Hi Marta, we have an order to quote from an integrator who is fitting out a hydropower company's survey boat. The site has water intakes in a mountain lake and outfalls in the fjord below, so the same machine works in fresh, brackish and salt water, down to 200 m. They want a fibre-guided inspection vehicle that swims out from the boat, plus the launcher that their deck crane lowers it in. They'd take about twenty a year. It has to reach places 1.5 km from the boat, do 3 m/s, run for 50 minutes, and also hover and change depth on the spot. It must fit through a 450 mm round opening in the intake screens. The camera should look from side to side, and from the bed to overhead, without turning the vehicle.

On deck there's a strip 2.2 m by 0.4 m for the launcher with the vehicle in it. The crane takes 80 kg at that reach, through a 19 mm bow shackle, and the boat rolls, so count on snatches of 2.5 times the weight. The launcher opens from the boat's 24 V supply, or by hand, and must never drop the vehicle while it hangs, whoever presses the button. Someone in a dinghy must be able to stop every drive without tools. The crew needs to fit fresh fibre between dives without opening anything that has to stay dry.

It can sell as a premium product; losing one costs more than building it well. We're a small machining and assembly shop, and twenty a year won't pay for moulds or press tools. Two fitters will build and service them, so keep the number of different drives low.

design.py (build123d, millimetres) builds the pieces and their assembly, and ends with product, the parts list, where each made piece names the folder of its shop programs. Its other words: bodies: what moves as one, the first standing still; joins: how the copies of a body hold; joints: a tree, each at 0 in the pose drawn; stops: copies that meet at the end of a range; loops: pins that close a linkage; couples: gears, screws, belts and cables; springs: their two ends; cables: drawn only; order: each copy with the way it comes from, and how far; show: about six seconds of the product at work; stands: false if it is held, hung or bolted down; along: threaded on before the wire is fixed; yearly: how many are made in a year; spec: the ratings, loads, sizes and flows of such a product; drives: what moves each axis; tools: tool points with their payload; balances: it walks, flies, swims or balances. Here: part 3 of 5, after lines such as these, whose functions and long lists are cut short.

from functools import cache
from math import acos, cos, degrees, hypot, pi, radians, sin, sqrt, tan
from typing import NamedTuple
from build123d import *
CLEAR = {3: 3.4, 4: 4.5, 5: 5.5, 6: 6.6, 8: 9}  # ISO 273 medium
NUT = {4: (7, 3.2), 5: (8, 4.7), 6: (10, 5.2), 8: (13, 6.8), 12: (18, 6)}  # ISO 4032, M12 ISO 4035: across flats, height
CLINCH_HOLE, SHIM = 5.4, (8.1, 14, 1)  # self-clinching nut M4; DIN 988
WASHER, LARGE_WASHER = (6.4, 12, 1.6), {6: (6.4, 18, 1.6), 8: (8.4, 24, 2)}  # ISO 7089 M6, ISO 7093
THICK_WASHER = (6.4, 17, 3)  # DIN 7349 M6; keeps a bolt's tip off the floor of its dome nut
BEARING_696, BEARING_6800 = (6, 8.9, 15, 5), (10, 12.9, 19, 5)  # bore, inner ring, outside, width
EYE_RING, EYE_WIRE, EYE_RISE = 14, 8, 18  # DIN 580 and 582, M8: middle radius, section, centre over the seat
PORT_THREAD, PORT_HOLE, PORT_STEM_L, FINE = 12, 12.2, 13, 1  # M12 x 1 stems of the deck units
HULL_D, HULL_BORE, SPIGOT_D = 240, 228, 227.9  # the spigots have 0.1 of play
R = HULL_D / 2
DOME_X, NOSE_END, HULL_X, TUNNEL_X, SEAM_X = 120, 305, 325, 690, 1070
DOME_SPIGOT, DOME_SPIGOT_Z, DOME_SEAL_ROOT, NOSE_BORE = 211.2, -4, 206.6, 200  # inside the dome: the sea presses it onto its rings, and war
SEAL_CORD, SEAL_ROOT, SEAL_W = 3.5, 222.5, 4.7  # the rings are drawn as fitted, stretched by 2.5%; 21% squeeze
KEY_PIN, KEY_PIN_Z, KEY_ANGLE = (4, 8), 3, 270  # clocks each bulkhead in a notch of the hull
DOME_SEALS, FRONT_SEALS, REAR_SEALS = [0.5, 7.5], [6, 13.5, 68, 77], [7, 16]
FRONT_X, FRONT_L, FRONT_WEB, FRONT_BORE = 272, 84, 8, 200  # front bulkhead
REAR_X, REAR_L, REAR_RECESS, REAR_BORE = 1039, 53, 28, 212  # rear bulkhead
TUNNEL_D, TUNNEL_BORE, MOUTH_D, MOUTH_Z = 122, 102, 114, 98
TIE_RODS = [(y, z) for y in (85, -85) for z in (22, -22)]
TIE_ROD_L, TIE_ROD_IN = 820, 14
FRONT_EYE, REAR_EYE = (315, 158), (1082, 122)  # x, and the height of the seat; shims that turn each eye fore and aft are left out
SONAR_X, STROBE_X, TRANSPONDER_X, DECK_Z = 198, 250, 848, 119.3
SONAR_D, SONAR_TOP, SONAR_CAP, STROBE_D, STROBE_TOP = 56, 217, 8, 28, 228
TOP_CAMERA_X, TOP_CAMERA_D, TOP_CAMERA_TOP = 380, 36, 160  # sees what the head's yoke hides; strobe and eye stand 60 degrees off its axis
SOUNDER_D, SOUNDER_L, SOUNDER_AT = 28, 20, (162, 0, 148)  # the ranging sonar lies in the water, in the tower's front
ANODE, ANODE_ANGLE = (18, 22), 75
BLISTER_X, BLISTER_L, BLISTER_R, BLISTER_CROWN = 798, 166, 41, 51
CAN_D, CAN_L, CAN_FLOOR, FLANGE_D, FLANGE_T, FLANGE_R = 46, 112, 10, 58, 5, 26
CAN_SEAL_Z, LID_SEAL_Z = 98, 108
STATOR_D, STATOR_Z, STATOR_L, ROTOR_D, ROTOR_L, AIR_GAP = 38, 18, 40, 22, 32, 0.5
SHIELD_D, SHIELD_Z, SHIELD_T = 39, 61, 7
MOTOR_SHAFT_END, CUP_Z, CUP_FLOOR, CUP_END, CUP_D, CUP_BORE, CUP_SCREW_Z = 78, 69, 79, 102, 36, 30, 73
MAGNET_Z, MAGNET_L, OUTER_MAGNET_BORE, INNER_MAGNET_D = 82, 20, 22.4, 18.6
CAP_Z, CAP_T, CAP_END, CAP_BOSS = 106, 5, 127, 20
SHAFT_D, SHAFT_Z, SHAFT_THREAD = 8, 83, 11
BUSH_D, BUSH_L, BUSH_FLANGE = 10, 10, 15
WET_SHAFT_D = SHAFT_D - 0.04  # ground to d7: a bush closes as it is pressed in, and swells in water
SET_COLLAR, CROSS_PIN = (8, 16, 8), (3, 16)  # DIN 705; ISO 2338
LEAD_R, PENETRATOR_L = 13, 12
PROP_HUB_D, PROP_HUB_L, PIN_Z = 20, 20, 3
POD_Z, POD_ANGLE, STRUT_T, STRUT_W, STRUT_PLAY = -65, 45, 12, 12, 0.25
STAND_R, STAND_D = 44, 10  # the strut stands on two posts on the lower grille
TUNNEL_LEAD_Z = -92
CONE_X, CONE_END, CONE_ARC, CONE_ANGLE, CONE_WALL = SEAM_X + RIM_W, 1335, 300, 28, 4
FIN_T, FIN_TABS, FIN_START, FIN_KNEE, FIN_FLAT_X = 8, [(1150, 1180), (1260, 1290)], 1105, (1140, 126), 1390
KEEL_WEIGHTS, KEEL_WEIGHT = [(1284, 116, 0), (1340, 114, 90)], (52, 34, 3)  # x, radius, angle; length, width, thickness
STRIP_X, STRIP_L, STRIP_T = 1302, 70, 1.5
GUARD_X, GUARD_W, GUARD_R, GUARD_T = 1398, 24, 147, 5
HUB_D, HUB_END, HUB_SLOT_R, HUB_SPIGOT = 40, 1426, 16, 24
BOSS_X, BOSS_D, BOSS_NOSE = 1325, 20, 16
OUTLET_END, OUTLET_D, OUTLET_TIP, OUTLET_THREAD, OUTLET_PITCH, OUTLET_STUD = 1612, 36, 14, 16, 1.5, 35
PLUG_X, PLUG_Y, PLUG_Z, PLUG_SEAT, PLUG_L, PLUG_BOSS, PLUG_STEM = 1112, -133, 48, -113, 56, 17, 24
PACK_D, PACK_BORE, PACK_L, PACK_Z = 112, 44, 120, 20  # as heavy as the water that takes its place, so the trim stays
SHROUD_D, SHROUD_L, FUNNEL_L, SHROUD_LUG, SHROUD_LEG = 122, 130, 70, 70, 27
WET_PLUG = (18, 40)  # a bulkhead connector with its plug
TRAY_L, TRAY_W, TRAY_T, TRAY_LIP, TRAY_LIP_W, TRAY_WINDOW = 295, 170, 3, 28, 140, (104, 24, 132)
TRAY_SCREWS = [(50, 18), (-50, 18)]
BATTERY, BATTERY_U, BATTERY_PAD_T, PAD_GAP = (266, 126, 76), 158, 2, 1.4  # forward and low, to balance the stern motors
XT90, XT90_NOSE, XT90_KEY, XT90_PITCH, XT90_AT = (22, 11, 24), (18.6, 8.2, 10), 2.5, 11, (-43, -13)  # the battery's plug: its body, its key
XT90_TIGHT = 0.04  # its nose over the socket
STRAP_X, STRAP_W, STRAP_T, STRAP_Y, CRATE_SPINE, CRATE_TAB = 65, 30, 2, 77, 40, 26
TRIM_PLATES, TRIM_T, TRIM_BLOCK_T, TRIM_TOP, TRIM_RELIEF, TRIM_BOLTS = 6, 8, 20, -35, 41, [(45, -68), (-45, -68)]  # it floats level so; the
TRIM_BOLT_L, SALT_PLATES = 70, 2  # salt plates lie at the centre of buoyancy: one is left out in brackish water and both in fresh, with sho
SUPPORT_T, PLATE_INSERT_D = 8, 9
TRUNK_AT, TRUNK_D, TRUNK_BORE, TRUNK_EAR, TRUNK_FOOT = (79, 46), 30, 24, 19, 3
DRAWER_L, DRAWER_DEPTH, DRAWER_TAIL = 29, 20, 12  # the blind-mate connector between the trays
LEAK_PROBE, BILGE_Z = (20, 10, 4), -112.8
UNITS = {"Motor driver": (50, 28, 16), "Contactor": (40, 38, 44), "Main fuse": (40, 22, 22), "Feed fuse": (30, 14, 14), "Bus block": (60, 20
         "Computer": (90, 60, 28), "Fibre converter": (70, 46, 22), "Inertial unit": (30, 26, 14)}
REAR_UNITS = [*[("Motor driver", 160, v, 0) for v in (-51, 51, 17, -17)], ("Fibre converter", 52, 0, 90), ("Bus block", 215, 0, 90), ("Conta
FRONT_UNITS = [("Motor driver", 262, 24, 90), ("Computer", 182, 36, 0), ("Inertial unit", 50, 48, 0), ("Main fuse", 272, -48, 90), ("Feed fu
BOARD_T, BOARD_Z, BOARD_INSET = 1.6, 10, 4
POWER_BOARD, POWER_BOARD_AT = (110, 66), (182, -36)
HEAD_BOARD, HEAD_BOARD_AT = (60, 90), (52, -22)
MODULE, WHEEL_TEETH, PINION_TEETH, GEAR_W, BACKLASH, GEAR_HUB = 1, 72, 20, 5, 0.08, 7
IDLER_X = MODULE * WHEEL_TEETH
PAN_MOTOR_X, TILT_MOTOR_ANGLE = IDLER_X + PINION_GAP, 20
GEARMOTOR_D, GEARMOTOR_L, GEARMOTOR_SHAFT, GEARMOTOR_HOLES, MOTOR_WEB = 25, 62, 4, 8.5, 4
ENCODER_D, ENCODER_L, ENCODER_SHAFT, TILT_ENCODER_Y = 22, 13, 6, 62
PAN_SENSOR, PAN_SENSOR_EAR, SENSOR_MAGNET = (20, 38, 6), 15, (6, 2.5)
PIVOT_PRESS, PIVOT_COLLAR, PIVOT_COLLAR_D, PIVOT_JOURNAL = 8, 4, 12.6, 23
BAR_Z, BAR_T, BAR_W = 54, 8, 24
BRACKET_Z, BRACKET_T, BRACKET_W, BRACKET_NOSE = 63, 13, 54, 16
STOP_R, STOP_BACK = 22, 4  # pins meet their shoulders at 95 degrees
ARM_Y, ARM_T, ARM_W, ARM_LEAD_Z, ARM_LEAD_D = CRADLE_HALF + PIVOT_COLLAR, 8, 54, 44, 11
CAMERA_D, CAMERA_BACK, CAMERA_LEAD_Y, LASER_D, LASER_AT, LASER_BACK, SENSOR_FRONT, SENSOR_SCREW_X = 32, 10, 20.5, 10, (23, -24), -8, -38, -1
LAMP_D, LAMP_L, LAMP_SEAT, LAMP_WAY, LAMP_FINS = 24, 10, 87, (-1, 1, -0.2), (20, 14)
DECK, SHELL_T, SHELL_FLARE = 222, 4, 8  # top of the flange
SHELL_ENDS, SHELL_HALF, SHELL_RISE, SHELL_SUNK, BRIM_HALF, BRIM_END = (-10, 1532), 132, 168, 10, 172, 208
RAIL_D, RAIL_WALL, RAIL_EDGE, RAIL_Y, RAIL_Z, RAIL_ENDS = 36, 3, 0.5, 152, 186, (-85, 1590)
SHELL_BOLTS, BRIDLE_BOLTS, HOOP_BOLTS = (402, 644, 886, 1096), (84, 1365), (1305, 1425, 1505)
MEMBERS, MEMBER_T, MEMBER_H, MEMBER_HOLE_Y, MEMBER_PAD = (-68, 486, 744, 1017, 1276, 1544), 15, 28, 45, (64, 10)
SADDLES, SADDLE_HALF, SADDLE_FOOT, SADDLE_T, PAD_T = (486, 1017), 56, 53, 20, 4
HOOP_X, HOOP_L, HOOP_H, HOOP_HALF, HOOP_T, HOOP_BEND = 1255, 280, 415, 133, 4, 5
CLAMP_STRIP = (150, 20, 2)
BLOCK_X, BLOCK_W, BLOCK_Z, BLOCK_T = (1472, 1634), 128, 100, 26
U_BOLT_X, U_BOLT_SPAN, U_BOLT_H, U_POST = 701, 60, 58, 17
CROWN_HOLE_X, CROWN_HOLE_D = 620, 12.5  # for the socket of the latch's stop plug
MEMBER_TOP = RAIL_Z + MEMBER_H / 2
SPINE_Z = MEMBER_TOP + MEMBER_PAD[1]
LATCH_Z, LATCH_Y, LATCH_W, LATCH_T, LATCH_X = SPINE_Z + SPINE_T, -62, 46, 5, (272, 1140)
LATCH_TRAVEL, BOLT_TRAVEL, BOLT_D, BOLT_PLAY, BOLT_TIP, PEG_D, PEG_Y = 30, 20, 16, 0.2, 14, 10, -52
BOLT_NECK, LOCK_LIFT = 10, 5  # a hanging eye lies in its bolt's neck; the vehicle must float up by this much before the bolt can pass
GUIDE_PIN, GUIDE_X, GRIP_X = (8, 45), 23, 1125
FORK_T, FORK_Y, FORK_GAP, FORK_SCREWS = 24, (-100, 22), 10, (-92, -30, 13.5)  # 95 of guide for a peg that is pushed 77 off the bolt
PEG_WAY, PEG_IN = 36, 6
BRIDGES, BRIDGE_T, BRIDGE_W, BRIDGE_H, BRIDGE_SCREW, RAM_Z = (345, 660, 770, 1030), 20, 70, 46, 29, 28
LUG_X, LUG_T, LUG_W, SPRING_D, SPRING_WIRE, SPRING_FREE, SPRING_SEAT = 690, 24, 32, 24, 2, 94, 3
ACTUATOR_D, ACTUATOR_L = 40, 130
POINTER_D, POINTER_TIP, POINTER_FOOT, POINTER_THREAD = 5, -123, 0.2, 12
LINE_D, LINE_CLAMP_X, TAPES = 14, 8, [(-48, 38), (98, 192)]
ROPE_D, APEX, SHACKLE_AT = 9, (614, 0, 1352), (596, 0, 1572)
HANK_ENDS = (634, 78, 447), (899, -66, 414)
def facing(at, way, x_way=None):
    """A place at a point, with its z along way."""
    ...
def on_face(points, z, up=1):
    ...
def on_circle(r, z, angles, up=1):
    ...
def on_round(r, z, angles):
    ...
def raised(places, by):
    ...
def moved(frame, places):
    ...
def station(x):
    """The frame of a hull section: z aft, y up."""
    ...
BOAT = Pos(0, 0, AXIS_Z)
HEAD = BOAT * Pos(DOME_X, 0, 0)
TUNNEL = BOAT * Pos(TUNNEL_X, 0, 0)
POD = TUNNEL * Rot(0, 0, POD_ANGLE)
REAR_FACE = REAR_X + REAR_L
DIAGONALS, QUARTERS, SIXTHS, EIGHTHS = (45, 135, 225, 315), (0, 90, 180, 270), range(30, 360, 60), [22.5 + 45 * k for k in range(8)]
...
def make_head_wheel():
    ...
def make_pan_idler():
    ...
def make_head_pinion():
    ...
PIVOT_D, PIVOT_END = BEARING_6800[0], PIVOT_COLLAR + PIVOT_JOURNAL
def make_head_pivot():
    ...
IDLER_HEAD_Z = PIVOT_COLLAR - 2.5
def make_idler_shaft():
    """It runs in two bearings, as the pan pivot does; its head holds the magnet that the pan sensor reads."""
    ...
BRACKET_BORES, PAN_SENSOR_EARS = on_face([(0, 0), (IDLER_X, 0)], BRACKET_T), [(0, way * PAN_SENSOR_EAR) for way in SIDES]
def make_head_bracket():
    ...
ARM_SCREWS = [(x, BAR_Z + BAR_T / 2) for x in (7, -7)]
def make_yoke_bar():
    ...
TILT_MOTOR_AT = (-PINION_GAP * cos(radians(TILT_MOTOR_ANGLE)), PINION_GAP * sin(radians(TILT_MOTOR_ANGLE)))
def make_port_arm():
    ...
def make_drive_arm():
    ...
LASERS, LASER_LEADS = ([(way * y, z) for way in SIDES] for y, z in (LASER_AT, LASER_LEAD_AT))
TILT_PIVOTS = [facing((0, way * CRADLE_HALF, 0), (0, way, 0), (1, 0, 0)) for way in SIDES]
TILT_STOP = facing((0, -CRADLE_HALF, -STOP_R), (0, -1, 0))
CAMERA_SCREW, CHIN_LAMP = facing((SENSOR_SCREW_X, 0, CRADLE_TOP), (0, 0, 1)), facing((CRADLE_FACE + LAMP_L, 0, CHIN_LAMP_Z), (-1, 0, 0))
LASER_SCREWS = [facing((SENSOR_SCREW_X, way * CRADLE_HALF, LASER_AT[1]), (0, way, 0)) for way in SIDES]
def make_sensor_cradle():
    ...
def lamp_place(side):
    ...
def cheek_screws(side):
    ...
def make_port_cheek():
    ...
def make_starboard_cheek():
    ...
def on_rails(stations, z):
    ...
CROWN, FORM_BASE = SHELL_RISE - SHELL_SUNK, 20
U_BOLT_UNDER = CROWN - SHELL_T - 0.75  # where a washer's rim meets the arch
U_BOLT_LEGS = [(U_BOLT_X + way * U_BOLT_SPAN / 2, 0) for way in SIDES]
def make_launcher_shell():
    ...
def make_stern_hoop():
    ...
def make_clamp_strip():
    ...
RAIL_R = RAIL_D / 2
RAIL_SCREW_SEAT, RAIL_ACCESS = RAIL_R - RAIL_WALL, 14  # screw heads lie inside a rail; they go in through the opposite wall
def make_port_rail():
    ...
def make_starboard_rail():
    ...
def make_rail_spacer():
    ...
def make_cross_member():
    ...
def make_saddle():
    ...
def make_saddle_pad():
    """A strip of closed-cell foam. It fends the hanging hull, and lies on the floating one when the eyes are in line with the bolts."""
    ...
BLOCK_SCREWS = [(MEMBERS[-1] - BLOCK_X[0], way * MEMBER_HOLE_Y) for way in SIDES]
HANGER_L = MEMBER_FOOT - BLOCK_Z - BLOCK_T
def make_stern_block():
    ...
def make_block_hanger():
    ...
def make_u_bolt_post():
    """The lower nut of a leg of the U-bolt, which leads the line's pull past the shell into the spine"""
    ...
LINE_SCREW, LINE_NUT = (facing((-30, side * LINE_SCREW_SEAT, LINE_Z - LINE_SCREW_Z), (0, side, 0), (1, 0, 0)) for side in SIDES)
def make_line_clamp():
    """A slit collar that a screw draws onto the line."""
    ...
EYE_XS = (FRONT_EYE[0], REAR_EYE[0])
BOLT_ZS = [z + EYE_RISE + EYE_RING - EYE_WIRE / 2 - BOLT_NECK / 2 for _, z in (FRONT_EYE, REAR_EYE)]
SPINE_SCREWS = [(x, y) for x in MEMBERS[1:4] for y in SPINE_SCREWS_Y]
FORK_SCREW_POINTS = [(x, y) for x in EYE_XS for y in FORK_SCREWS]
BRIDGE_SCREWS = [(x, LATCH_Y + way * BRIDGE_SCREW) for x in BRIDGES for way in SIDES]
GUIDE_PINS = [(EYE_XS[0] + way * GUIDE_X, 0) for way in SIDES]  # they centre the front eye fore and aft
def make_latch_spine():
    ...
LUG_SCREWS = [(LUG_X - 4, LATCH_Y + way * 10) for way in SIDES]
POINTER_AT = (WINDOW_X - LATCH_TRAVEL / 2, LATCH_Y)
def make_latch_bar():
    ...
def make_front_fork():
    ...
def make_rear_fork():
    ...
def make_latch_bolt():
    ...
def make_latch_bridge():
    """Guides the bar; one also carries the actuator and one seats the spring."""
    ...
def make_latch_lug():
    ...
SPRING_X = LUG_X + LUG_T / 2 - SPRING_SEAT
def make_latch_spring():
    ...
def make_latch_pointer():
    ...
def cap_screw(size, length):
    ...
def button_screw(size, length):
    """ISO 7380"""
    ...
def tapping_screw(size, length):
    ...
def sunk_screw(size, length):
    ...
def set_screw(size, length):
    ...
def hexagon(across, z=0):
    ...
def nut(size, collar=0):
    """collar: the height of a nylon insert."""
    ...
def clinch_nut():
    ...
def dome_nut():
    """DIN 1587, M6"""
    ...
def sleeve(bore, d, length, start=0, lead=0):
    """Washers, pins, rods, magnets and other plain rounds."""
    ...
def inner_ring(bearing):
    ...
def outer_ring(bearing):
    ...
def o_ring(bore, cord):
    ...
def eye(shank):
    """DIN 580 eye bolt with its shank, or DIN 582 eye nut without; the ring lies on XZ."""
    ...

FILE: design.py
# ---------------------------------------------------------------- bought units
@cache
def stemmed(thread, steps, bore=0, grip=0):
    """A wet unit on a threaded stem; steps (diameter, end) stand on z = 0, over a face seal of its own."""
    with BuildPart() as unit:
        revolve(lathe_section([(thread, 0), *steps], [(bore, steps[-1][1])], -PORT_STEM_L if thread == PORT_THREAD else -8, lead=0.4), Axis.Z)
        if grip:
            extrude(hexagon(grip), 5)
            if bore:
                Cylinder(bore / 2, 5, align=UP, mode=Mode.SUBTRACT)
    return unit.part


@cache
def make_bush():
    return turned([(BUSH_D + 0.04, 0), (BUSH_FLANGE, 1)], [(SHAFT_D + 0.06, 1)], 1 - BUSH_L, lead=0.3)


COLLAR_SCREW = on_round(SET_COLLAR[1] / 2, SET_COLLAR[2] / 2, [0])[0]


@cache
def make_set_collar():
    bore, d, width = SET_COLLAR
    return turned([(d, width)], [(bore + 0.02, width)], holes=[Holes([COLLAR_SCREW], 4, d / 2)])


@cache
def make_drawer_socket():
    with BuildPart() as shell:
        eared(DRAWER_L)
        Cylinder(TRUNK_BORE / 2 - 1, DRAWER_TAIL, align=DOWN)
        drill(Holes(on_face([(0, 0)], DRAWER_L), TRUNK_BORE - 1.8, DRAWER_DEPTH, sink=TRUNK_D - 2))
    return shell.part


@cache
def make_drawer_plug():
    return turned([(TRUNK_BORE - 0.2, 0), (TRUNK_D, 2), (TRUNK_BORE - 2, DRAWER_DEPTH + 4)], start=-DRAWER_TAIL, lead=0.8)


@cache
def make_scanning_sonar():
    height = SONAR_TOP - DECK_Z
    return stemmed(PORT_THREAD, ((21, 3), (SONAR_D, height - SONAR_CAP - 1), (SONAR_D - 2, height - SONAR_CAP), (SONAR_D, height)))


@cache
def make_inner_magnet():
    return turned([(INNER_MAGNET_D, MAGNET_Z + MAGNET_L + 1), (13, CAP_Z - 1.5)], [(SHAFT_D + 0.04, CAP_Z - 1.5)], MAGNET_Z + 1)


@cache
def cased(name):
    """A cased electronic unit on a base with two ears."""
    length, width, height = UNITS[name]
    with BuildPart() as unit:
        extrude(rounded_outline(length + 20, width, 3), 3)
        extrude(rounded_outline(length, width, min(length, width) / 2 - 1 if name == "Contactor" else 3), height)
        if name in ("Motor driver", "Computer"):  # cooling ribs
            with Locations((0, 0, height)):
                with GridLocations(0, 5, 1, int(width / 5) - 1):
                    Box(length - 26, 2.5, 4, align=DOWN, mode=Mode.SUBTRACT)
        drill(Holes(on_face(ear_holes(name), 3), CLEAR[3], 3))
    return unit.part


BATTERY_SOCKET = facing((BATTERY[0] / 2, XT90_AT[0], XT90_AT[1] + PAD_GAP), (1, 0, 0), (0, 1, 0))


def xt90_nose(place, tight=0):
    """Two cut corners let it in one way round only."""
    with BuildSketch(place) as outline:
        Rectangle(XT90_NOSE[0] + tight, XT90_NOSE[1] + tight)
        chamfer(vertices().group_by(Axis.X)[0], XT90_KEY)
    return outline.sketch


@cache
def make_battery():
    with BuildPart() as pack:
        Box(*BATTERY, align=DOWN)
        fillet(edges(), 4)
        extrude(xt90_nose(BATTERY_SOCKET), -XT90_NOSE[2] - 0.5, mode=Mode.SUBTRACT)
    return pack.part


@cache
def make_battery_plug():
    """Its nose is a push fit in the pack's socket. Its slit contacts aren't drawn"""
    with BuildPart() as plug:
        extrude(xt90_nose(Plane.XY, XT90_TIGHT), -XT90_NOSE[2])
        chamfer(faces().sort_by(Axis.Z)[0].edges(), 0.6)
        extrude(rounded_outline(*XT90[:2]), XT90[2])
    return plug.part


GEARMOTOR_TAPS = on_face([(0, way * GEARMOTOR_HOLES) for way in SIDES], 0)


@cache
def make_gearmotor():
    return turned([(GEARMOTOR_D - 1, -24), (GEARMOTOR_D, 0), (7, 2.5)], [(0, -6), (GEARMOTOR_SHAFT + 0.1, 2.5)], -GEARMOTOR_L, lead=0.3, holes=[Holes(GEARMOTOR_TAPS, 3, 6)])


@cache
def make_encoder():
    return turned([(ENCODER_D, 0)], [(0, -6), (ENCODER_SHAFT + 0.1, 0)], -ENCODER_L, lead=0.3)


@cache
def make_pan_sensor():
    with BuildPart() as sensor:
        extrude(rounded_outline(*PAN_SENSOR[:2], 4), 2)
        Cylinder(PAN_SENSOR[0] / 2, PAN_SENSOR[2], align=UP)
        drill(seat(on_face([(0, 0)], 0, -1), 16, 1), Holes(on_face(PAN_SENSOR_EARS, 2), CLEAR[3], 2))
    return sensor.part


@cache
def flatted_shaft(d, end):
    with BuildPart() as shaft:
        revolve(lathe_section([(d, end)], start=-5.9, lead=0.3), Axis.Z)
        shaft_flat(d / 2, end - 9, end)
    return shaft.part


@cache
def make_grommet():
    return turned([(ARM_LEAD_D + 2, 0), (ARM_LEAD_D + 0.08, ARM_T)], [(ARM_LEAD_D - 1.6, ARM_T)], -1, lead=0.3)


@cache
def make_camera():
    length = CAMERA_BACK - SENSOR_FRONT
    return turned([(CAMERA_D, length - 6), (26, length)], [(0, length - 2), (20, length)])


@cache
def make_lamp():
    d, length = LAMP_FINS
    return turned([(d, 0), (LAMP_D, LAMP_L)], start=-length, grooves=[(9, -z, 1.6) for z in (1.5, 4.2, 6.9, 9.6, 12.2)], lead=0.3)


PLUG_DROP = 14
LOCK_THREAD, LOCK_PITCH, LOCK_L = 16, 2, 8  # the plug's sleeve screws onto the socket's neck, M16
SOCKET_MOUTH = facing((PLUG_DROP + LOCK_L, 0, PLUG_SEAT - PLUG_Y), (1, 0, 0))


@cache
def make_plug_socket():
    """An elbow: the stem goes into the cone, the mouth looks along +x."""
    reach = PLUG_SEAT - PLUG_Y
    with BuildPart() as elbow:
        revolve(lathe_section([(PORT_THREAD, 0), (19, reach + 9)], start=-PLUG_STEM, lead=1), Axis.Z)
        with Locations(facing((0, 0, reach), (1, 0, 0))):
            Cylinder(LOCK_THREAD / 2, PLUG_DROP + LOCK_L, align=UP)
        drill(seat([SOCKET_MOUTH], 10, LOCK_L + 1))
    return elbow.part


@cache
def make_plug():
    with BuildPart() as plug:
        revolve(lathe_section([(23, 14), (21, PLUG_L)], [(LOCK_THREAD, LOCK_L), (0, PLUG_L)], lead=0), Axis.Z)
        Cylinder(10.4 / 2, LOCK_L, align=UP)
        fillet(edges().sort_by(Axis.Z)[-1], 8)
    return plug.part


@cache
def make_actuator():
    nose = BRIDGE_T - 1
    return turned([(18, -ACTUATOR_L), (ACTUATOR_D, 0), (16, nose)], [(0, -LATCH_TRAVEL - 12), (8.1, nose)], -ACTUATOR_L - 14)


@cache
def make_actuator_rod():
    shoulder = LUG_X - LUG_T / 2 - BRIDGES[1] + BRIDGE_T / 2
    return turned([(8, shoulder), (6, shoulder + 12)], start=-LATCH_TRAVEL - 11.9, lead=0.3)


@cache
def make_rail_plug():
    return turned([(RAIL_D - 2 * RAIL_WALL + 0.08, 0), (RAIL_D, 4)], [(22, 0), (0, 4)], -9, lead=1)


@cache
def make_u_bolt():
    half = U_BOLT_SPAN / 2
    with BuildPart() as bolt:
        with BuildLine(Plane.XZ):
            Line((-half, -18), (-half, U_BOLT_H - half))
            ThreePointArc((-half, U_BOLT_H - half), (0, U_BOLT_H), (half, U_BOLT_H - half))
            Line((half, U_BOLT_H - half), (half, -18))
        with BuildSketch(Plane.XY.offset(-18)):
            with Locations((-half, 0)):
                Circle(4)
        sweep()
    return bolt.part


SHACKLE_PIN, SHACKLE_TURN = 22, -35


@cache
def make_shackle():
    """A bow shackle of 19, its pin along x."""
    with BuildPart() as shackle:
        with BuildLine(Plane.XZ) as bow:
            Spline((-26, 10), (-27, 42), (-36, 84), (0, 122), (36, 84), (27, 42), (26, 10), tangents=[(0, 1), (0, -1)])
        with BuildSketch(Plane.XY.offset(10)):
            with Locations((-26, 0)):
                Circle(9)
        sweep()
        with Locations((-26, 0, 0), (26, 0, 0)):
            Cylinder(23, 21, rotation=(0, 90, 0))
        Cylinder(SHACKLE_PIN / 2, 80, rotation=(0, 90, 0))
        with Locations((-54, 0, 0)):
            Cylinder(17, 10, rotation=(90, 0, 0))
    return shackle.part


# ---------------------------------------------------------------- ropes
def rope(*points):
    """A length of rope through points."""
    path = Edge.make_spline([Vector(p) for p in points]) if len(points) > 2 else Edge.make_line(*points)
    with BuildSketch(Plane(path @ 0, z_dir=path % 0)) as section:
        Circle(ROPE_D / 2)
    sweep(section.sketch, path)


def knot(at, way, turns, d=24):
    """Turns of rope wound round the standing part."""
    step, core = ROPE_D - 1, (d - ROPE_D) / 2
    place = facing(at, way)
    with BuildSketch(Plane(place * Plane.XZ.location)) as section:
        with Locations(*[(core, (k - (turns - 1) / 2) * step) for k in range(turns)]):
            Circle(ROPE_D / 2)
        Rectangle(core, turns * step, align=(Align.MIN, Align.CENTER))
    revolve(section.sketch, Axis(at, way))


def rope_eye(centre, way, across, radius):
    with Locations(facing(centre, across, way)):
        Torus(radius, ROPE_D / 2 - 0.2)


BRIDLE_SEATS = (DECK, DECK + HOOP_T + CLAMP_STRIP[2])
HOOP_KNOT = (HOOP_X + 8, HOOP_HALF + HOOP_T + 15, DECK + 190)
LOOP_R = 10.5


@cache
def make_bridle():
    """Four legs, knotted to the eye nuts and gathered in a strop on the shackle's pin."""
    apex, pin = Vector(APEX), Vector(SHACKLE_AT)
    up, across = (pin - apex).normalized(), Vector(cos(radians(SHACKLE_TURN)), sin(radians(SHACKLE_TURN)), 0)
    front_knots = []
    with BuildPart() as bridle:
        knot(apex, up, 5, 40)
        for side in SIDES:
            bend = Vector(HOOP_KNOT[0], side * HOOP_KNOT[1], HOOP_KNOT[2])
            for x, z, toward in zip(BRIDLE_BOLTS, BRIDLE_SEATS, (apex, bend)):
                centre = Vector(x, side * RAIL_Y, z + EYE_RISE)
                way = Vector(toward.X - x, 0, toward.Z - centre.Z).normalized()
                loop = centre + way * (EYE_RING - EYE_WIRE / 2 - ROPE_D / 2 + 0.2 + LOOP_R)
                hitch = loop + way * (LOOP_R + 9)
                rope_eye(loop, way, way.cross(Vector(0, 1, 0)), LOOP_R)
                knot(hitch, way, 3)
                if toward is apex:
                    rope(hitch, apex + Vector(-7, side * 7, -12))
                    front_knots.append(hitch)
                else:
                    rope(hitch, bend)
                    knot((hitch + bend) / 2, bend - hitch, 4)
                    knot(bend, apex - bend, 3, 26)
                    rope(bend + (apex - bend).normalized() * 6, apex + Vector(7, side * 7, -12))
        rope(Vector(HOOP_KNOT[0] - 3, -HOOP_KNOT[1], HOOP_KNOT[2] - 5), (HOOP_X - 40, -RAIL_Y + 4, DECK + 95), (HOOP_X - 102, -RAIL_Y + 8, DECK + 16))
        arch = [(BRIDLE_BOLTS[0] - 80 * cos(a), (SHELL_HALF + 6) * sin(a), DECK - SHELL_SUNK + (SHELL_RISE + 6) * cos(a)) for a in map(radians, range(-48, 49, 16))]
        rope(front_knots[0] + Vector(-4, 2, 4), *arch, front_knots[1] + Vector(-4, -2, 4))
        for side in SIDES:
            rope(apex + across * side * 6, pin + across * side * 5.2 - Vector(0, 0, SHACKLE_PIN / 2 + 8))
        knot(pin - Vector(0, 0, SHACKLE_PIN / 2 + 14), (0, 0, 1), 2, 26)
        rope_eye(pin, (0, 0, 1), across, SHACKLE_PIN / 2 + ROPE_D / 2 - 0.2)
    return bridle.part


HANK_WAIST, HANK_TURNS, HANK_TAPE = 17, 5, 44
HANK_A, HANK_B = map(Vector, HANK_ENDS)
HANK = facing((HANK_A + HANK_B) / 2, HANK_B - HANK_A)
HANK_TIE = Vector(U_BOLT_X, 0, DECK + CROWN + U_BOLT_H - U_BOLT_SPAN / 2) + Vector(1, 0, 1).normalized() * U_BOLT_SPAN / 2

@cache
def make_coiled_line():
    """The recovery line, wound in a hank and taped at its waist."""
    half = (HANK_B - HANK_A).length / 2
    with BuildPart() as line:
        Cylinder(HANK_WAIST - 2, HANK_TAPE)
        for k in range(HANK_TURNS):
            tip, wide = half - k * (ROPE_D + 2), 40 - 2 * k
            side = [(0, tip), (wide * 0.75, tip - 12), (wide, tip - 38), (HANK_WAIST + 1, 30), (HANK_WAIST, 0)]
            side += [(r, -z) for r, z in side[-2::-1]]
            turn = Plane.XZ.rotated((0, 0, 2 * 180 * k / HANK_TURNS))
            path = Edge.make_spline([turn.from_local_coords(p) for p in side + [(-r, z) for r, z in side[-2:0:-1]]], periodic=True)
            with BuildSketch(Plane(path @ 0, z_dir=path % 0)):
                Circle(ROPE_D / 2)
            sweep(path=path)
        with Locations(HANK.inverse() * facing(HANK_TIE, (1, 0, -1))):
            Torus(4 + ROPE_D / 2, ROPE_D / 2)
    return line.part


# ---------------------------------------------------------------- where things stand
def spot(frame, x=0, y=0, z=0):
    return list((frame * Pos(x, y, z)).position)


def heading(frame, x=0, y=0, z=1):
    return list((frame * Pos(x, y, z)).position - frame.position)


def each(places, piece):
    return [place * piece for place in places]


def in_thrusters(*places):
    return [frame * place for frame in THRUSTERS for place in places or [Pos()]]


def at_z(*heights):
    return [Pos(0, 0, z) for z in heights]


def flat_at(x, thickness, y, z):
    """For the launcher's pieces that stand across it."""
    return station(x - thickness / 2) * Pos(y, z, 0)


def on_deck(x, z):
    return BOAT * Pos(x, 0, z)


def set_on(frame, shaft_r, length, z=GEAR_SCREW_Z):
    """A set screw whose tip bears on a shaft's flat."""
    return frame * on_round(shaft_r - FLAT + length, z, [0])[0]


FLIP = Rot(180, 0, 0)
NOSE, FRONT, REAR, CONE, HUB = station(DOME_X), station(FRONT_X), station(REAR_X), station(CONE_X), station(CONE_END)
MOUTHS = [TUNNEL, TUNNEL * FLIP]
REAR_PORTS = moved(REAR, on_face([FIBRE_PORT, PLUG_PORT, RELIEF_PORT, VENT_PORT, DEPTH_PORT, REAR_ANODE], REAR_L))
KEY_PINS, ANODES = [FRONT * FRONT_KEY.places[0], REAR * REAR_KEY.places[0]], [FRONT * FRONT_ANODE[0], REAR_PORTS[5]]
STRUT = POD * Pos(0, 0, STRUT_Z - STRUT_T / 2)
BOSS_NOSES = moved(station(BOSS_X), [place * FLIP for place in STERN_SEATS])
SET_COLLARS = [*raised(THRUSTERS[:4], TUNNEL_PROP_Z), *raised(BOSS_NOSES, 1 + SHIM[2])]
CROSS_PINS = [frame * facing((CROSS_PIN[1] / 2, 0, z), (-1, 0, 0)) for z in CROSS_PIN_ZS for frame in THRUSTERS[:4]]
INLINE_PLUG = facing((TUNNEL_X - 47, 0, TUNNEL_LEAD_Z), (1, 0, 0))
DECK_NUT_Z = sqrt((HULL_BORE / 2) ** 2 - (NUT[PORT_THREAD][0] / 2) ** 2)
UNIT_PLACES = [(name, tray * unit_place(*at)) for tray, units in zip(TRAYS[::-1], (REAR_UNITS, FRONT_UNITS)) for name, *at in units]
SUPPORTS = [tray * Plane.YZ.offset(TRAY_L).location for tray in TRAYS]
BOARDS = [TRAYS[0] * Pos(*at, BOARD_Z) for at in (POWER_BOARD_AT, HEAD_BOARD_AT)]
CRATE = TRAYS[0] * Pos(BATTERY_U, 0, 0)
DRAWERS, TRUNKS = moved(SUPPORTS[0], TRUNK_SEATS), moved(SUPPORTS[1], TRUNK_SEATS[::-1])  # port, starboard
PROBE_XS = FRONT_X - TRIM_T * TRIM_PLATES, FRONT_X + FRONT_L, REAR_X  # one in each stretch of the bilge
PROBES = [BOAT * facing((x, 0, BILGE_Z + LEAK_PROBE[1] / 2), (way, 0, 0), (0, 1, 0)) for x, way in zip(PROBE_XS, (-1, 1, -1))]
BRACKET, YOKE = HEAD * Pos(0, 0, BRACKET_Z), HEAD * Pos(0, 0, BAR_Z)
ARMS = [HEAD * facing((0, side * ARM_Y, 0), (0, side, 0), (-side, 0, 0)) for side in SIDES]
PIVOTS = [YOKE * Pos(0, 0, BAR_T), *moved(HEAD, TILT_PIVOTS)]
MOTOR_SEATS = [BRACKET * Pos(PAN_MOTOR_X, 0, BRACKET_T), ARMS[1] * Pos(*TILT_MOTOR_AT, ARM_T)]
GEARMOTORS = raised(MOTOR_SEATS, -MOTOR_WEB)
PINION_TURNS = [Rot(0, 0, 0), Rot(0, 0, 180 / PINION_TEETH - TILT_MOTOR_ANGLE)]
PINIONS = [place * Pos(0, 0, 1) * turn for place, turn in zip(MOTOR_SEATS, PINION_TURNS)]
WHEELS = [BRACKET * Pos(0, 0, BRACKET_T + 1), PIVOTS[2] * Pos(0, 0, PIVOT_COLLAR + ARM_T + 1)]
IDLER_AT = BRACKET * Pos(IDLER_X, 0, BRACKET_T + 1) * Rot(0, 0, 180 / WHEEL_TEETH)
IDLER_SHAFT, PAN_SENSOR_AT = IDLER_AT * Pos(0, 0, -BRACKET_T - 2), BRACKET * Pos(IDLER_X, 0, 0) * FLIP
ENCODER_AT = HEAD * facing((0, -TILT_ENCODER_Y, 0), (0, 1, 0), (1, 0, 0))
HEAD_BEARINGS = [*raised([PIVOTS[0]], PIVOT_COLLAR), *raised([PIVOTS[0]], PIVOT_COLLAR + BEARING_6800[3]), *raised(PIVOTS[1:], PIVOT_COLLAR),
                 *moved(IDLER_SHAFT, at_z(PIVOT_COLLAR, PIVOT_COLLAR + BEARING_6800[3]))]
GEAR_SCREWS = [*[set_on(wheel, PIVOT_D / 2, 5) for wheel in (*WHEELS, IDLER_AT)], *[set_on(pinion, GEARMOTOR_SHAFT / 2, 5) for pinion in PINIONS]]
SENSOR_SCREWS = moved(HEAD, [CAMERA_SCREW * Pos(0, 0, -1), *LASER_SCREWS])
CHEEK_SCREW_PLACES = [HEAD * place for side in SIDES for place in cheek_screws(side)]
LAMPS = moved(HEAD, [*map(lamp_place, SIDES), CHIN_LAMP])
ARM_SCREW_PLACES = [arm * place for arm in ARMS for place in on_face(ARM_SCREWS, ARM_T)]
STRIPS = [fin_ * STRIP_PLACE for fin_ in FINS[:3]]
GUARD_SCREWS = moved(station(GUARD_X), on_round(GUARD_R + GUARD_T, GUARD_W / 2, QUARTERS))
KEEL_BOLTS = [FINS[3] * place * hole for place in KEEL_PLACES for hole in on_face(KEEL_WEIGHT_HOLES, FIN_T / 2 + KEEL_WEIGHT[2])]
SOCKET = CONE * PLUG_PLACE
PLUG = SOCKET * facing((PLUG_DROP, 0, PLUG_SEAT - PLUG_Y), (1, 0, 0))
LEAD_FITTING = (1656, 0, -165)
LEAD_END, LINE_END, END_PLUG_L = (1634, 0), (-244, -RAIL_Y), 70  # where both lines meet the ship's cables
SHELL, SPINE, LATCH = on_deck(0, DECK), on_deck(0, SPINE_Z), on_deck(0, LATCH_Z)
LATCH_SOCKET = SHELL * Pos(CROWN_HOLE_X, 0, CROWN) * Rot(0, 0, 180)  # its mouth looks forward, away from the U-bolt
LATCH_PLUG = LATCH_SOCKET * facing((PLUG_DROP, 0, PLUG_SEAT - PLUG_Y), (1, 0, 0))
LATCH_SOCKET_NUT = LATCH_SOCKET * Pos(0, 0, -SHELL_T - 0.41) * FLIP  # where its flats meet the arch
RAILS = [BOAT * Pos(0, side * RAIL_Y, RAIL_Z) for side in SIDES]
RAIL_SCREWS = [BOAT * facing((x, side * (RAIL_Y - RAIL_SCREW_SEAT), RAIL_Z), (0, side, 0)) for side in SIDES for x in MEMBERS]
LINE_CLAMP = BOAT * Pos(LINE_CLAMP_X, -RAIL_Y, RAIL_Z)
BOLTS = [BOAT * facing((x, 0, z), (0, 1, 0), (0, 0, 1)) for x, z in zip(EYE_XS, BOLT_ZS)]
GRIP = LATCH * Pos(GRIP_X, LATCH_Y, 0) * FLIP
ACTUATOR = LATCH * facing((BRIDGES[1] - BRIDGE_T / 2, LATCH_Y, RAM_Z), (1, 0, 0))
SPRING = LATCH * facing((SPRING_X, LATCH_Y, RAM_Z), (1, 0, 0))
U_BOLT_SEATS = [*moved(SHELL, on_face(U_BOLT_LEGS, CROWN)), *moved(SHELL, on_face(U_BOLT_LEGS, U_BOLT_UNDER, -1))]
HOOP_SCREWS = [SHELL * place for x in HOOP_BOLTS for place in on_rails([x], HOOP_T + CLAMP_STRIP[2] * (x != HOOP_BOLTS[2]))]


def in_rails(stations):
    return moved(BOAT, [place * FLIP for place in on_rails(stations, RAIL_Z + RAIL_SCREW_SEAT)])


def units(name):
    return [place * cased(name) for unit, place in UNIT_PLACES if unit == name]


if __name__ == "__main__":
    assembly = Compound(children=[
        station(HULL_X) * make_middle_hull(),  # Middle hull-1
        TUNNEL * make_tunnel_tube(),  # Tunnel tube-1
        NOSE * make_dome(),  # Dome-1
        NOSE * make_nose_housing(),  # Nose housing-1
        FRONT * make_front_bulkhead(),  # Front bulkhead-1
        REAR * make_rear_bulkhead(),  # Rear bulkhead-1
        *each([*moved(FRONT, at_z(*FRONT_SEALS)), *moved(REAR, at_z(*REAR_SEALS))], o_ring(SEAL_ROOT, SEAL_CORD)),  # Hull O-ring
        *each(moved(NOSE, at_z(*DOME_SEALS)), o_ring(DOME_SEAL_ROOT, SEAL_CORD)),  # Dome O-ring
        *each([NOSE * Rot(0, 0, -side * 90) for side in SIDES], make_dome_keeper()),  # Dome keeper
        *each(raised(KEY_PINS, -KEY_PIN[1] / 2), sleeve(0, *KEY_PIN, lead=0.4)),  # Key pin
        *each(moved(NOSE, DOME_SCREWS), sunk_screw(4, 12)),  # Dome screw
        *each(moved(NOSE, JOINT_SCREWS), sunk_screw(5, 12)),  # Nose screw
        *each(moved(REAR, on_face(TIE_RODS, REAR_RECESS + TIE_ROD_IN)), sleeve(0, 8, TIE_ROD_L, -TIE_ROD_L)),  # Tie rod
        *each(moved(FRONT, on_face(TIE_RODS, 0, -1)), nut(8, 2.4)),  # Tie rod nut
        MOUTHS[0] * make_tunnel_grille(),  # Tunnel grille-1
        MOUTHS[1] * make_lower_grille(),  # Lower grille-1
        *each([mouth * place for mouth in MOUTHS for place in GRILLE_SCREWS], cap_screw(3, 8)),  # Grille screw
        STRUT * make_tunnel_strut(),  # Tunnel strut-1
        *each(moved(POD, on_circle(STAND_R, -MOUTH_Z, (0, 180))), make_strut_post()),  # Strut post
        *each([*moved(STRUT, STRUT_SCREWS), *moved(MOUTHS[1], STAND_SCREWS)], cap_screw(4, 20)),  # Strut screw
        *each([*in_thrusters(*CAN_LEAD), TUNNEL * TUNNEL_LEAD[0] * Pos(0, 0, -SPOT)], stemmed(8, ((11, PENETRATOR_L),), 5.2, 12)),  # Penetrator
        BOAT * INLINE_PLUG * sleeve(5.2, 13, 34, lead=1.5),  # Motor plug-1
        REAR_PORTS[0] * stemmed(PORT_THREAD, (WET_PLUG,), 2, 19),  # Optical connector-1
        REAR_PORTS[1] * stemmed(PORT_THREAD, (WET_PLUG,), 4.2, 19),  # Tail connector-1
        REAR_PORTS[2] * stemmed(PORT_THREAD, ((16, 18),), 0, 17),  # Relief valve-1
        REAR_PORTS[3] * stemmed(8, ((11, 7),), 0, 12),  # Vent plug-1
        REAR_PORTS[4] * stemmed(8, ((11, 16),), 0, 12),  # Depth sensor-1
        *each(ANODES, stemmed(6, (ANODE,))),  # Anode
        BOAT * make_top_fairing(),  # Top fairing-1
        *each(moved(BOAT, FAIRING_SCREWS), button_screw(4, 20)),  # Fairing screw
        on_deck(SONAR_X, DECK_Z) * make_scanning_sonar(),  # Scanning sonar-1
        BOAT * SOUNDER * sleeve(0, SOUNDER_D, SOUNDER_L, lead=0.5),  # Head sonar-1
        on_deck(STROBE_X, DECK_Z) * stemmed(PORT_THREAD, ((21, 3), (STROBE_D, STROBE_TOP - DECK_Z))),  # Strobe-1
        on_deck(TRANSPONDER_X, DECK_Z) * stemmed(PORT_THREAD, ((21, 2), (38, 24))),  # Transponder-1
        on_deck(TOP_CAMERA_X, DECK_Z) * stemmed(PORT_THREAD, ((21, 2), (TOP_CAMERA_D, TOP_CAMERA_TOP - DECK_Z))),  # Top camera-1
        *each([*[on_deck(x, DECK_NUT_Z) * FLIP for x in (SONAR_X, STROBE_X, TRANSPONDER_X)], SOCKET * Pos(0, 0, -PLUG_BOSS) * FLIP, on_deck(TOP_CAMERA_X, DECK_NUT_Z) * FLIP, LATCH_SOCKET_NUT], nut(PORT_THREAD)),  # Stem nut
        on_deck(BLISTER_X, 0) * make_blister(),  # Blister-1
        on_deck(FRONT_EYE[0], R - EYE_SEAT) * make_eye_post(),  # Eye post-1
        on_deck(REAR_EYE[0], REAR_EYE[1] - COLLAR_H) * make_eye_collar(),  # Eye collar-1
        *each([on_deck(*FRONT_EYE), on_deck(*REAR_EYE)], eye(20)),  # Lifting eye

        *each(THRUSTERS, make_motor_can()),  # Motor can
        *each(THRUSTERS, sleeve(ROTOR_D + 2 * AIR_GAP, STATOR_D, STATOR_L, STATOR_Z, 0.5)),  # Motor stator
        *each(THRUSTERS, sleeve(SHAFT_D, ROTOR_D, ROTOR_L, STATOR_Z + (STATOR_L - ROTOR_L) / 2, 0.3)),  # Motor rotor
        *each(THRUSTERS, make_motor_shaft()),  # Motor shaft
        *each(in_thrusters(*at_z(LOWER_BEARING_Z, SHIELD_Z)), inner_ring(BEARING_696)),  # Motor bearing inner
        *each(in_thrusters(*at_z(LOWER_BEARING_Z, SHIELD_Z)), outer_ring(BEARING_696)),  # Motor bearing outer
        *each(THRUSTERS, make_bearing_shield()),  # Bearing shield
        *each(THRUSTERS, make_coupling_cup()),  # Coupling cup
        *each([set_on(frame, BEARING_696[0] / 2, 5, CUP_SCREW_Z) for frame in THRUSTERS], set_screw(3, 5)),  # Cup screw
        *each(THRUSTERS, sleeve(OUTER_MAGNET_BORE, CUP_BORE, MAGNET_L, MAGNET_Z, 0.3)),  # Driving magnet
        *each(THRUSTERS, make_inner_magnet()),  # Driven magnet
        *each(THRUSTERS, make_sealing_can()),  # Sealing can
        *each(in_thrusters(*at_z(LID_SEAL_Z)), o_ring(36, 2)),  # Sealing can O-ring
        *each(in_thrusters(*at_z(CAN_SEAL_Z)), o_ring(43, 2)),  # Motor can O-ring
        *each(THRUSTERS, make_thruster_cap()),  # Thruster cap
        *each([*in_thrusters(Pos(0, 0, CAP_Z) * FLIP, Pos(0, 0, CAP_END)), *moved(HUB * Pos(0, 0, BOSS_END), STERN_SEATS), *BOSS_NOSES], make_bush()),  # Shaft bush
        *each(in_thrusters(*on_circle(FLANGE_R, CAP_TOP, LID_ANGLES)), cap_screw(3, 12)),  # Cap screw
        *each(in_thrusters(*on_circle(FLANGE_R, CAP_TOP, MOUNT_ANGLES)), cap_screw(3, 20)),  # Thruster screw
        *each(THRUSTERS[:4], make_stub_shaft()),  # Stub shaft
        *each(THRUSTERS[:4], make_shaft_sleeve()),  # Shaft sleeve
        *each(CROSS_PINS, sleeve(0, *CROSS_PIN, lead=0.3)),  # Cross pin
        *each(SET_COLLARS, make_set_collar()),  # Set collar
        *each(raised([place * COLLAR_SCREW for place in SET_COLLARS], (WET_SHAFT_D - SHAFT_D) / 2), set_screw(4, 4)),  # Collar screw
        *each(THRUSTERS[:4], make_stern_shaft()),  # Stern shaft
        THRUSTERS[4] * make_tunnel_shaft(),  # Tunnel shaft-1
        *each(moved(Pos(), [prop * facing((-7, 0, PIN_Z), (1, 0, 0)) for prop in PROPS]), sleeve(0, 2, 14)),  # Drive pin
        *each(raised(PROPS + SET_COLLARS, -SHIM[2]), sleeve(*SHIM)),  # Thrust washer
        *each(PROPS[0:4:2], make_right_propeller()),  # Right-hand propeller
        *each(PROPS[1:4:2], make_left_propeller()),  # Left-hand propeller
        PROPS[4] * make_tunnel_propeller(),  # Tunnel propeller-1
        *each(raised(PROPS, PROP_HUB_L), sleeve(*WASHER)),  # Propeller washer
        *each(raised(PROPS, PROP_HUB_L + WASHER[2]), nut(6, 1.8)),  # Propeller nut

        CONE * make_tail_cone(),  # Tail cone-1
        *each(moved(CONE, CONE_SCREWS), sunk_screw(5, 12)),  # Cone screw
        HUB * make_stern_hub(),  # Stern hub-1
        station(HUB_END) * make_hub_insert(),  # Hub insert-1
        *each(FINS[:3], make_fin()),  # Fin
        FINS[3] * make_keel_fin(),  # Keel fin-1
        *each(STRIPS, make_fin_strip()),  # Fin strip
        *each([strip * place for strip in STRIPS for place in on_face(STRIP_HOLES, STRIP_T)] + GUARD_SCREWS, tapping_screw(2.9, 13)),  # Fin screw
        *each([FINS[3] * place * Pos(0, 0, z) for place in KEEL_PLACES for z in (FIN_T / 2, -FIN_T / 2 - KEEL_WEIGHT[2])], make_keel_weight()),  # Keel weight
        *each(KEEL_BOLTS, button_screw(4, 20)),  # Keel screw
        *each([place * Pos(0, 0, -FIN_T - 2 * KEEL_WEIGHT[2]) * FLIP for place in KEEL_BOLTS], nut(4, 1.8)),  # Keel nut
        station(GUARD_X) * make_guard_ring(),  # Guard ring-1
        station(HUB_END) * make_outlet_tube(),  # Outlet tube-1
        station(OUTLET_END) * sleeve(5, OUTLET_BORES[1] + 0.4, 15, -15, 0.4),  # Outlet sleeve-1
        station(REAR_FACE) * make_fibre_bobbin(),  # Fibre bobbin-1
        station(REAR_FACE) * sleeve(PACK_BORE, PACK_D, PACK_L, PACK_Z + BOBBIN_T, 2),  # Fibre pack-1
        station(REAR_FACE) * make_fibre_shroud(),  # Fibre shroud-1
        *each(moved(station(REAR_FACE), on_face(SHROUD_SCREWS, SHROUD_LEG)), cap_screw(4, 35)),  # Shroud screw
        BOAT * Pos(*LEAD_FITTING) * sleeve(5.2, 10, 36, lead=1),  # Lead fitting-1
        Pos(*LEAD_END) * turned([(12, 20), (16, 48), (9, END_PLUG_L)]),  # Fibre connector-1
        *each([SOCKET, LATCH_SOCKET], make_plug_socket()),  # Plug socket
        *each([PLUG, LATCH_PLUG], make_plug()),  # Stop plug

        TRAYS[0] * make_front_tray(),  # Front tray-1
        TRAYS[1] * make_rear_tray(),  # Rear tray-1
        *each([*moved(TRAYS[0], FRONT_TRAY_NUTS), *moved(TRAYS[1], SUPPORT_NUTS)], clinch_nut()),  # Clinch nut
        *each(moved(FRONT, on_face(TRAY_SCREWS, 0, -1)), cap_screw(4, 14)),  # Front tray screw
        *each(moved(TRAYS[1], LIP_SCREWS), cap_screw(4, 10)),  # Rear tray screw
        *each(SUPPORTS, make_support_ring()),  # Support ring
        *each([tray * place for tray in TRAYS for place in raised(SUPPORT_SCREWS, SUPPORT_T)], cap_screw(4, 14)),  # Support screw
        *each(TRUNKS, make_cable_trunk()),  # Cable trunk
        *each(raised(TRUNKS, TRUNK_L), make_drawer_plug()),  # Trunk plug
        *each(DRAWERS, make_drawer_socket()),  # Trunk socket
        *each([place * ear for place in TRUNKS + DRAWERS for ear in on_face(TRUNK_EARS, TRUNK_FOOT)], tapping_screw(2.9, 9.5)),  # Trunk screw
        CRATE * Pos(0, 0, -BATTERY_PAD_T) * make_battery_pad(),  # Battery pad-1
        CRATE * Pos(0, 0, -PAD_GAP) * make_battery(),  # Battery-1
        CRATE * Pos(0, 0, -PAD_GAP) * BATTERY_SOCKET * make_battery_plug(),  # Battery plug-1
        CRATE * make_battery_crate(),  # Battery crate-1
        *each(moved(CRATE, on_face(CRATE_SCREWS, -STRAP_T, -1)), cap_screw(4, 8)),  # Crate screw
        *each([*[FRONT * Pos(0, 0, -TRIM_T * k) for k in range(1, TRIM_PLATES + 1)], *[SUPPORTS[0] * Pos(0, 0, SUPPORT_T + TRIM_T * k) for k in range(SALT_PLATES)]], make_trim_plate()),  # Trim plate
        *each(moved(SUPPORTS[0], on_face(TRIM_BOLTS, SUPPORT_T + TRIM_T * SALT_PLATES)), cap_screw(8, 25)),  # Plate screw
        *each(moved(SUPPORTS[0], on_face(TRIM_BOLTS, SUPPORT_T)), sleeve(8, PLATE_INSERT_D, SUPPORT_T, -SUPPORT_T)),  # Plate insert
        FRONT * Pos(0, 0, FRONT_WEB) * make_trim_block(),  # Trim block-1
        *each(moved(FRONT, on_face(TRIM_BOLTS, -TRIM_T * TRIM_PLATES, -1)), cap_screw(8, TRIM_BOLT_L)),  # Trim bolt
        *units("Motor driver"),  # Motor driver
        *units("Fibre converter"),  # Fibre converter
        *units("Bus block"),  # Bus block
        *units("Contactor"),  # Contactor
        *units("Main fuse"),  # Main fuse
        *units("Feed fuse"),  # Feed fuse
        *units("Computer"),  # Computer
        *units("Inertial unit"),  # Inertial unit
        *each([place * hole for name, place in UNIT_PLACES for hole in on_face(ear_holes(name), 3)], button_screw(3, 6)),  # Unit screw
        *each(PROBES, plate(rounded_outline(*LEAK_PROBE[:2]), LEAK_PROBE[2])),  # Leak sensor
        *each(moved(TRAYS[0], on_face(STANDOFFS, 0)), sleeve(3, 4.2, BOARD_Z)),  # Standoff
        BOARDS[0] * make_power_board(),  # Power board-1
        BOARDS[1] * make_head_board(),  # Head board-1
        *each(moved(TRAYS[0], on_face(STANDOFFS, BOARD_Z + BOARD_T)), button_screw(3, 6)),  # Board screw

        BRACKET * make_head_bracket(),  # Head bracket-1
        *each(moved(FRONT, on_face(BRACKET_SCREWS, FRONT_WEB)), cap_screw(5, 20)),  # Bracket screw
        YOKE * make_yoke_bar(),  # Yoke bar-1
        ARMS[0] * make_port_arm(),  # Port arm-1
        ARMS[1] * make_drive_arm(),  # Drive arm-1
        *each(ARM_SCREW_PLACES, cap_screw(4, 16)),  # Arm screw
        *each([arm * Pos(0, ARM_LEAD_Z, 0) for arm in ARMS], make_grommet()),  # Grommet
        *each(PIVOTS, make_head_pivot()),  # Head pivot
        *each(HEAD_BEARINGS, inner_ring(BEARING_6800)),  # Head bearing inner
        *each(HEAD_BEARINGS, outer_ring(BEARING_6800)),  # Head bearing outer
        *each([YOKE * Pos(-STOP_R, 0, 0), HEAD * TILT_STOP * Pos(0, 0, -8)], sleeve(0, 4, 16)),  # Stop pin
        *each(WHEELS, make_head_wheel()),  # Head wheel
        IDLER_AT * make_pan_idler(),  # Pan idler-1
        IDLER_SHAFT * make_idler_shaft(),  # Idler shaft-1

        IDLER_SHAFT * sleeve(0, *SENSOR_MAGNET, IDLER_HEAD_Z),  # Sensor magnet-1
        PAN_SENSOR_AT * make_pan_sensor(),  # Pan sensor-1
        *each(moved(PAN_SENSOR_AT, on_face(PAN_SENSOR_EARS, 2)), button_screw(3, 8)),  # Encoder screw
        *each(PINIONS, make_head_pinion()),  # Head pinion
        *each(GEAR_SCREWS, set_screw(3, 5)),  # Gear screw
        *each(GEARMOTORS, make_gearmotor()),  # Head gearmotor
        *each([motor * turn for motor, turn in zip(GEARMOTORS, PINION_TURNS)], flatted_shaft(GEARMOTOR_SHAFT, MOTOR_WEB + 1 + GEAR_W + GEAR_HUB)),  # Gearmotor shaft
        *each([place * tap for place in MOTOR_SEATS for tap in GEARMOTOR_TAPS], sunk_screw(3, 8)),  # Gearmotor screw
        ENCODER_AT * make_encoder(),  # Head encoder-1
        ENCODER_AT * flatted_shaft(ENCODER_SHAFT, 1.5 + GEAR_W + GEAR_HUB),  # Encoder shaft-1
        HEAD * make_sensor_cradle(),  # Sensor cradle-1
        HEAD * facing((CAMERA_BACK, 0, 0), (-1, 0, 0)) * make_camera(),  # Camera-1
        *each([HEAD * facing((LASER_BACK, y, z), (-1, 0, 0)) for y, z in LASERS], sleeve(0, LASER_D, LASER_BACK - SENSOR_FRONT, lead=0.5)),  # Laser pointer
        *each(SENSOR_SCREWS, set_screw(5, 5)),  # Sensor screw
        HEAD * make_port_cheek(),  # Port cheek-1
        HEAD * make_starboard_cheek(),  # Starboard cheek-1
        *each(CHEEK_SCREW_PLACES, cap_screw(3, 10)),  # Cheek screw
        *each(LAMPS, make_lamp()),  # Lamp

        SHELL * make_launcher_shell(),  # Launcher shell-1
        SHELL * Pos(HOOP_X, 0, 0) * make_stern_hoop(),  # Stern hoop-1
        *each(moved(SHELL, on_rails(BRIDLE_BOLTS[1:], HOOP_T)), make_clamp_strip()),  # Clamp strip
        *each(HOOP_SCREWS, button_screw(6, 20)),  # Hoop screw
        *each([SHELL * place * FLIP for place in on_rails(HOOP_BOLTS, -SHELL_T)], nut(6, 1.8)),  # Hoop nut
        RAILS[0] * make_port_rail(),  # Port rail-1
        RAILS[1] * make_starboard_rail(),  # Starboard rail-1
        *each([place * facing((x, 0, 0), (way, 0, 0)) for place in RAILS for x, way in zip(RAIL_ENDS, SIDES)], make_rail_plug()),  # Rail plug
        *each([flat_at(x, MEMBER_T, 0, RAIL_Z) for x in MEMBERS], make_cross_member()),  # Cross member
        *each(RAIL_SCREWS, cap_screw(6, 16)),  # Rail screw
        *each(moved(BOAT, on_rails(SHELL_BOLTS + BRIDLE_BOLTS, RAIL_Z)), make_rail_spacer()),  # Rail spacer
        *each(in_rails(SHELL_BOLTS), cap_screw(6, 30)),  # Shell bolt
        *each(moved(SHELL, on_rails(SHELL_BOLTS, 0)), sleeve(*THICK_WASHER)),  # Shell washer
        *each(moved(SHELL, on_rails(SHELL_BOLTS, THICK_WASHER[2])), dome_nut()),  # Dome nut
        *each(in_rails(BRIDLE_BOLTS[:1]), cap_screw(8, 30)),  # Front bridle bolt
        *each(in_rails(BRIDLE_BOLTS[1:]), cap_screw(8, 35)),  # Rear bridle bolt
        *each([BOAT * place for x, z in zip(BRIDLE_BOLTS, BRIDLE_SEATS) for place in on_rails([x], z)], eye(0)),  # Bridle eye
        *each([flat_at(x, SADDLE_T, 0, 0) for x in SADDLES], make_saddle()),  # Saddle
        *each([flat_at(x, SADDLE_T, 0, LOCK_LIFT) for x in SADDLES], make_saddle_pad()),  # Saddle pad
        *each(moved(BOAT, on_face([(x, side * MEMBER_HOLE_Y) for x in SADDLES for side in SIDES], MEMBER_TOP - 7)), cap_screw(6, 40)),  # Saddle screw
        on_deck(BLOCK_X[0], BLOCK_Z) * make_stern_block(),  # Stern block-1
        *each(moved(on_deck(BLOCK_X[0], BLOCK_Z), on_face(BLOCK_SCREWS, BLOCK_T)), make_block_hanger()),  # Block hanger
        *each(moved(on_deck(BLOCK_X[0], MEMBER_TOP), on_face(BLOCK_SCREWS, -7)), cap_screw(6, 90)),  # Block screw
        Pos(*LINE_END) * turned([(22, 16), (30, 44), (20, END_PLUG_L)]),  # Line plug-1
        LINE_CLAMP * make_line_clamp(),  # Line clamp-1
        LINE_CLAMP * Pos(0, 0, -RAIL_R - 5) * FLIP * cap_screw(6, 50),  # Clamp bolt-1
        LINE_CLAMP * Pos(0, 0, RAIL_R) * nut(6, 1.8),  # Clamp nut-1
        LINE_CLAMP * LINE_SCREW * cap_screw(4, 20),  # Line screw-1
        LINE_CLAMP * LINE_NUT * nut(4, 1.8),  # Line nut-1
        RAILS[0] * facing((TAPES[0][0], 0, 0), (1, 0, 0)) * sleeve(RAIL_D, RAIL_D + 0.8, TAPES[0][1]),  # Short tape wrap-1
        RAILS[0] * facing((TAPES[1][0], 0, 0), (1, 0, 0)) * sleeve(RAIL_D, RAIL_D + 0.8, TAPES[1][1]),  # Long tape wrap-1
        SHELL * Pos(U_BOLT_X, 0, CROWN) * make_u_bolt(),  # U-bolt-1
        *each(U_BOLT_SEATS, sleeve(*LARGE_WASHER[8])),  # U-bolt washer
        *each(raised(U_BOLT_SEATS[:2], LARGE_WASHER[8][2]), nut(8)),  # U-bolt nut
        *each(moved(LATCH, on_face(U_BOLT_LEGS, 0)), make_u_bolt_post()),  # U-bolt post
        *each(moved(SPINE, on_face(U_BOLT_LEGS, 0, -1)), cap_screw(6, 20)),  # Post screw
        BOAT * make_bridle(),  # Bridle-1
        BOAT * Pos(*SHACKLE_AT) * Rot(0, 0, SHACKLE_TURN) * make_shackle(),  # Shackle-1
        BOAT * HANK * make_coiled_line(),  # Recovery line-1
        BOAT * HANK * sleeve(2 * HANK_WAIST + ROPE_D, 2 * HANK_WAIST + ROPE_D + 2, HANK_TAPE, -HANK_TAPE / 2),  # Hank tape wrap-1

        SPINE * make_latch_spine(),  # Latch spine-1
        *each(moved(LATCH, on_face(SPINE_SCREWS, 0)), cap_screw(6, 20)),  # Spine screw
        flat_at(EYE_XS[0], FORK_T, 0, SPINE_Z) * make_front_fork(),  # Front fork-1
        flat_at(EYE_XS[1], FORK_T, 0, SPINE_Z) * make_rear_fork(),  # Rear fork-1
        *each(moved(LATCH, on_face(FORK_SCREW_POINTS, 0)), cap_screw(6, 20)),  # Fork screw
        *each(moved(LATCH, on_face(GUIDE_PINS, 0, -1)), sleeve(0, *GUIDE_PIN, lead=0.8)),  # Guide pin
        *each(BOLTS, make_latch_bolt()),  # Latch bolt
        BOAT * Pos(EYE_XS[0], PEG_Y, BOLT_ZS[0] - PEG_IN) * sleeve(0, PEG_D, 50),  # Front peg-1
        BOAT * Pos(EYE_XS[1], PEG_Y, BOLT_ZS[1] - PEG_IN) * sleeve(0, PEG_D, 90),  # Rear peg-1
        LATCH * make_latch_bar(),  # Latch bar-1
        GRIP * make_block_hanger(),  # Latch grip-1
        GRIP * sleeve(*LARGE_WASHER[6], HANGER_L),  # Grip washer-1
        GRIP * Pos(0, 0, HANGER_L + LARGE_WASHER[6][2]) * cap_screw(6, 55),  # Grip screw-1
        *each([flat_at(x, BRIDGE_T, LATCH_Y, LATCH_Z) for x in BRIDGES], make_latch_bridge()),  # Latch bridge
        *each(moved(LATCH, on_face(BRIDGE_SCREWS, BRIDGE_H)), cap_screw(5, 55)),  # Bridge screw
        flat_at(LUG_X, LUG_T, LATCH_Y, LATCH_Z + LATCH_T) * make_latch_lug(),  # Latch lug-1
        *each(moved(LATCH, on_face(LUG_SCREWS, BRIDGE_H)), cap_screw(4, 45)),  # Lug screw
        SPRING * make_latch_spring(),  # Latch spring-1
        ACTUATOR * make_actuator(),  # Latch actuator-1
        ACTUATOR * make_actuator_rod(),  # Actuator rod-1
        LATCH * Pos(*POINTER_AT) * make_latch_pointer(),  # Latch pointer-1
        LATCH * Pos(*POINTER_AT, LATCH_T) * nut(POINTER_D),  # Pointer nut-1
    ])


# ---------------------------------------------------------------- the product
def made(folder, material, finish, **more):
    return {"folder": folder, "material": material, "finish": finish, **more}


def stock(name, **more):
    """A standard part in A4 stainless."""
    return {"bought": name, "material": "stainless steel 316", "finish": "stainless steel", **more}


def unit(name, finish, grams, material=None, **more):
    return {"bought": name, "finish": finish, "grams": grams, **({"material": material} if material else {}), **more}


def thread(male, d, pitch, start, end, at=(0, 0)):
    return {"male": male, "d": d, "pitch": pitch, "from": [*at, start], "to": [*at, end]}


def threads_of(*patterns):
    return [{"male": False, "d": holes.d, "pitch": holes.pitch, "from": spot(place), "to": spot(place, z=-holes.thread)} for holes in patterns for place in holes.places]


ALUMINIUM, SHEET, STAINLESS, ACETAL = "aluminium 6061-T6", "aluminium 5052-H32", "stainless steel 316", "acetal (POM)"
YELLOW, BLACK, BLACK_PAINT, BLACK_ANODISED, STEEL = "#f7b500 paint", "#15171c plastic", "#16181d paint", "black anodised", "stainless steel"
PORT_STEM, SMALL_STEM = [thread(True, PORT_THREAD, FINE, 0, -PORT_STEM_L)], [thread(True, 8, FINE, 0, -8)]
GEARMOTOR = "DC gear motor 25 mm, 12 V 4 W, spur gearbox 227:1, 30 rpm, 0.5 N m, with suppression capacitors"
ENCODER = "absolute magnetic encoder 22 mm, 12 bit, ball bearings"
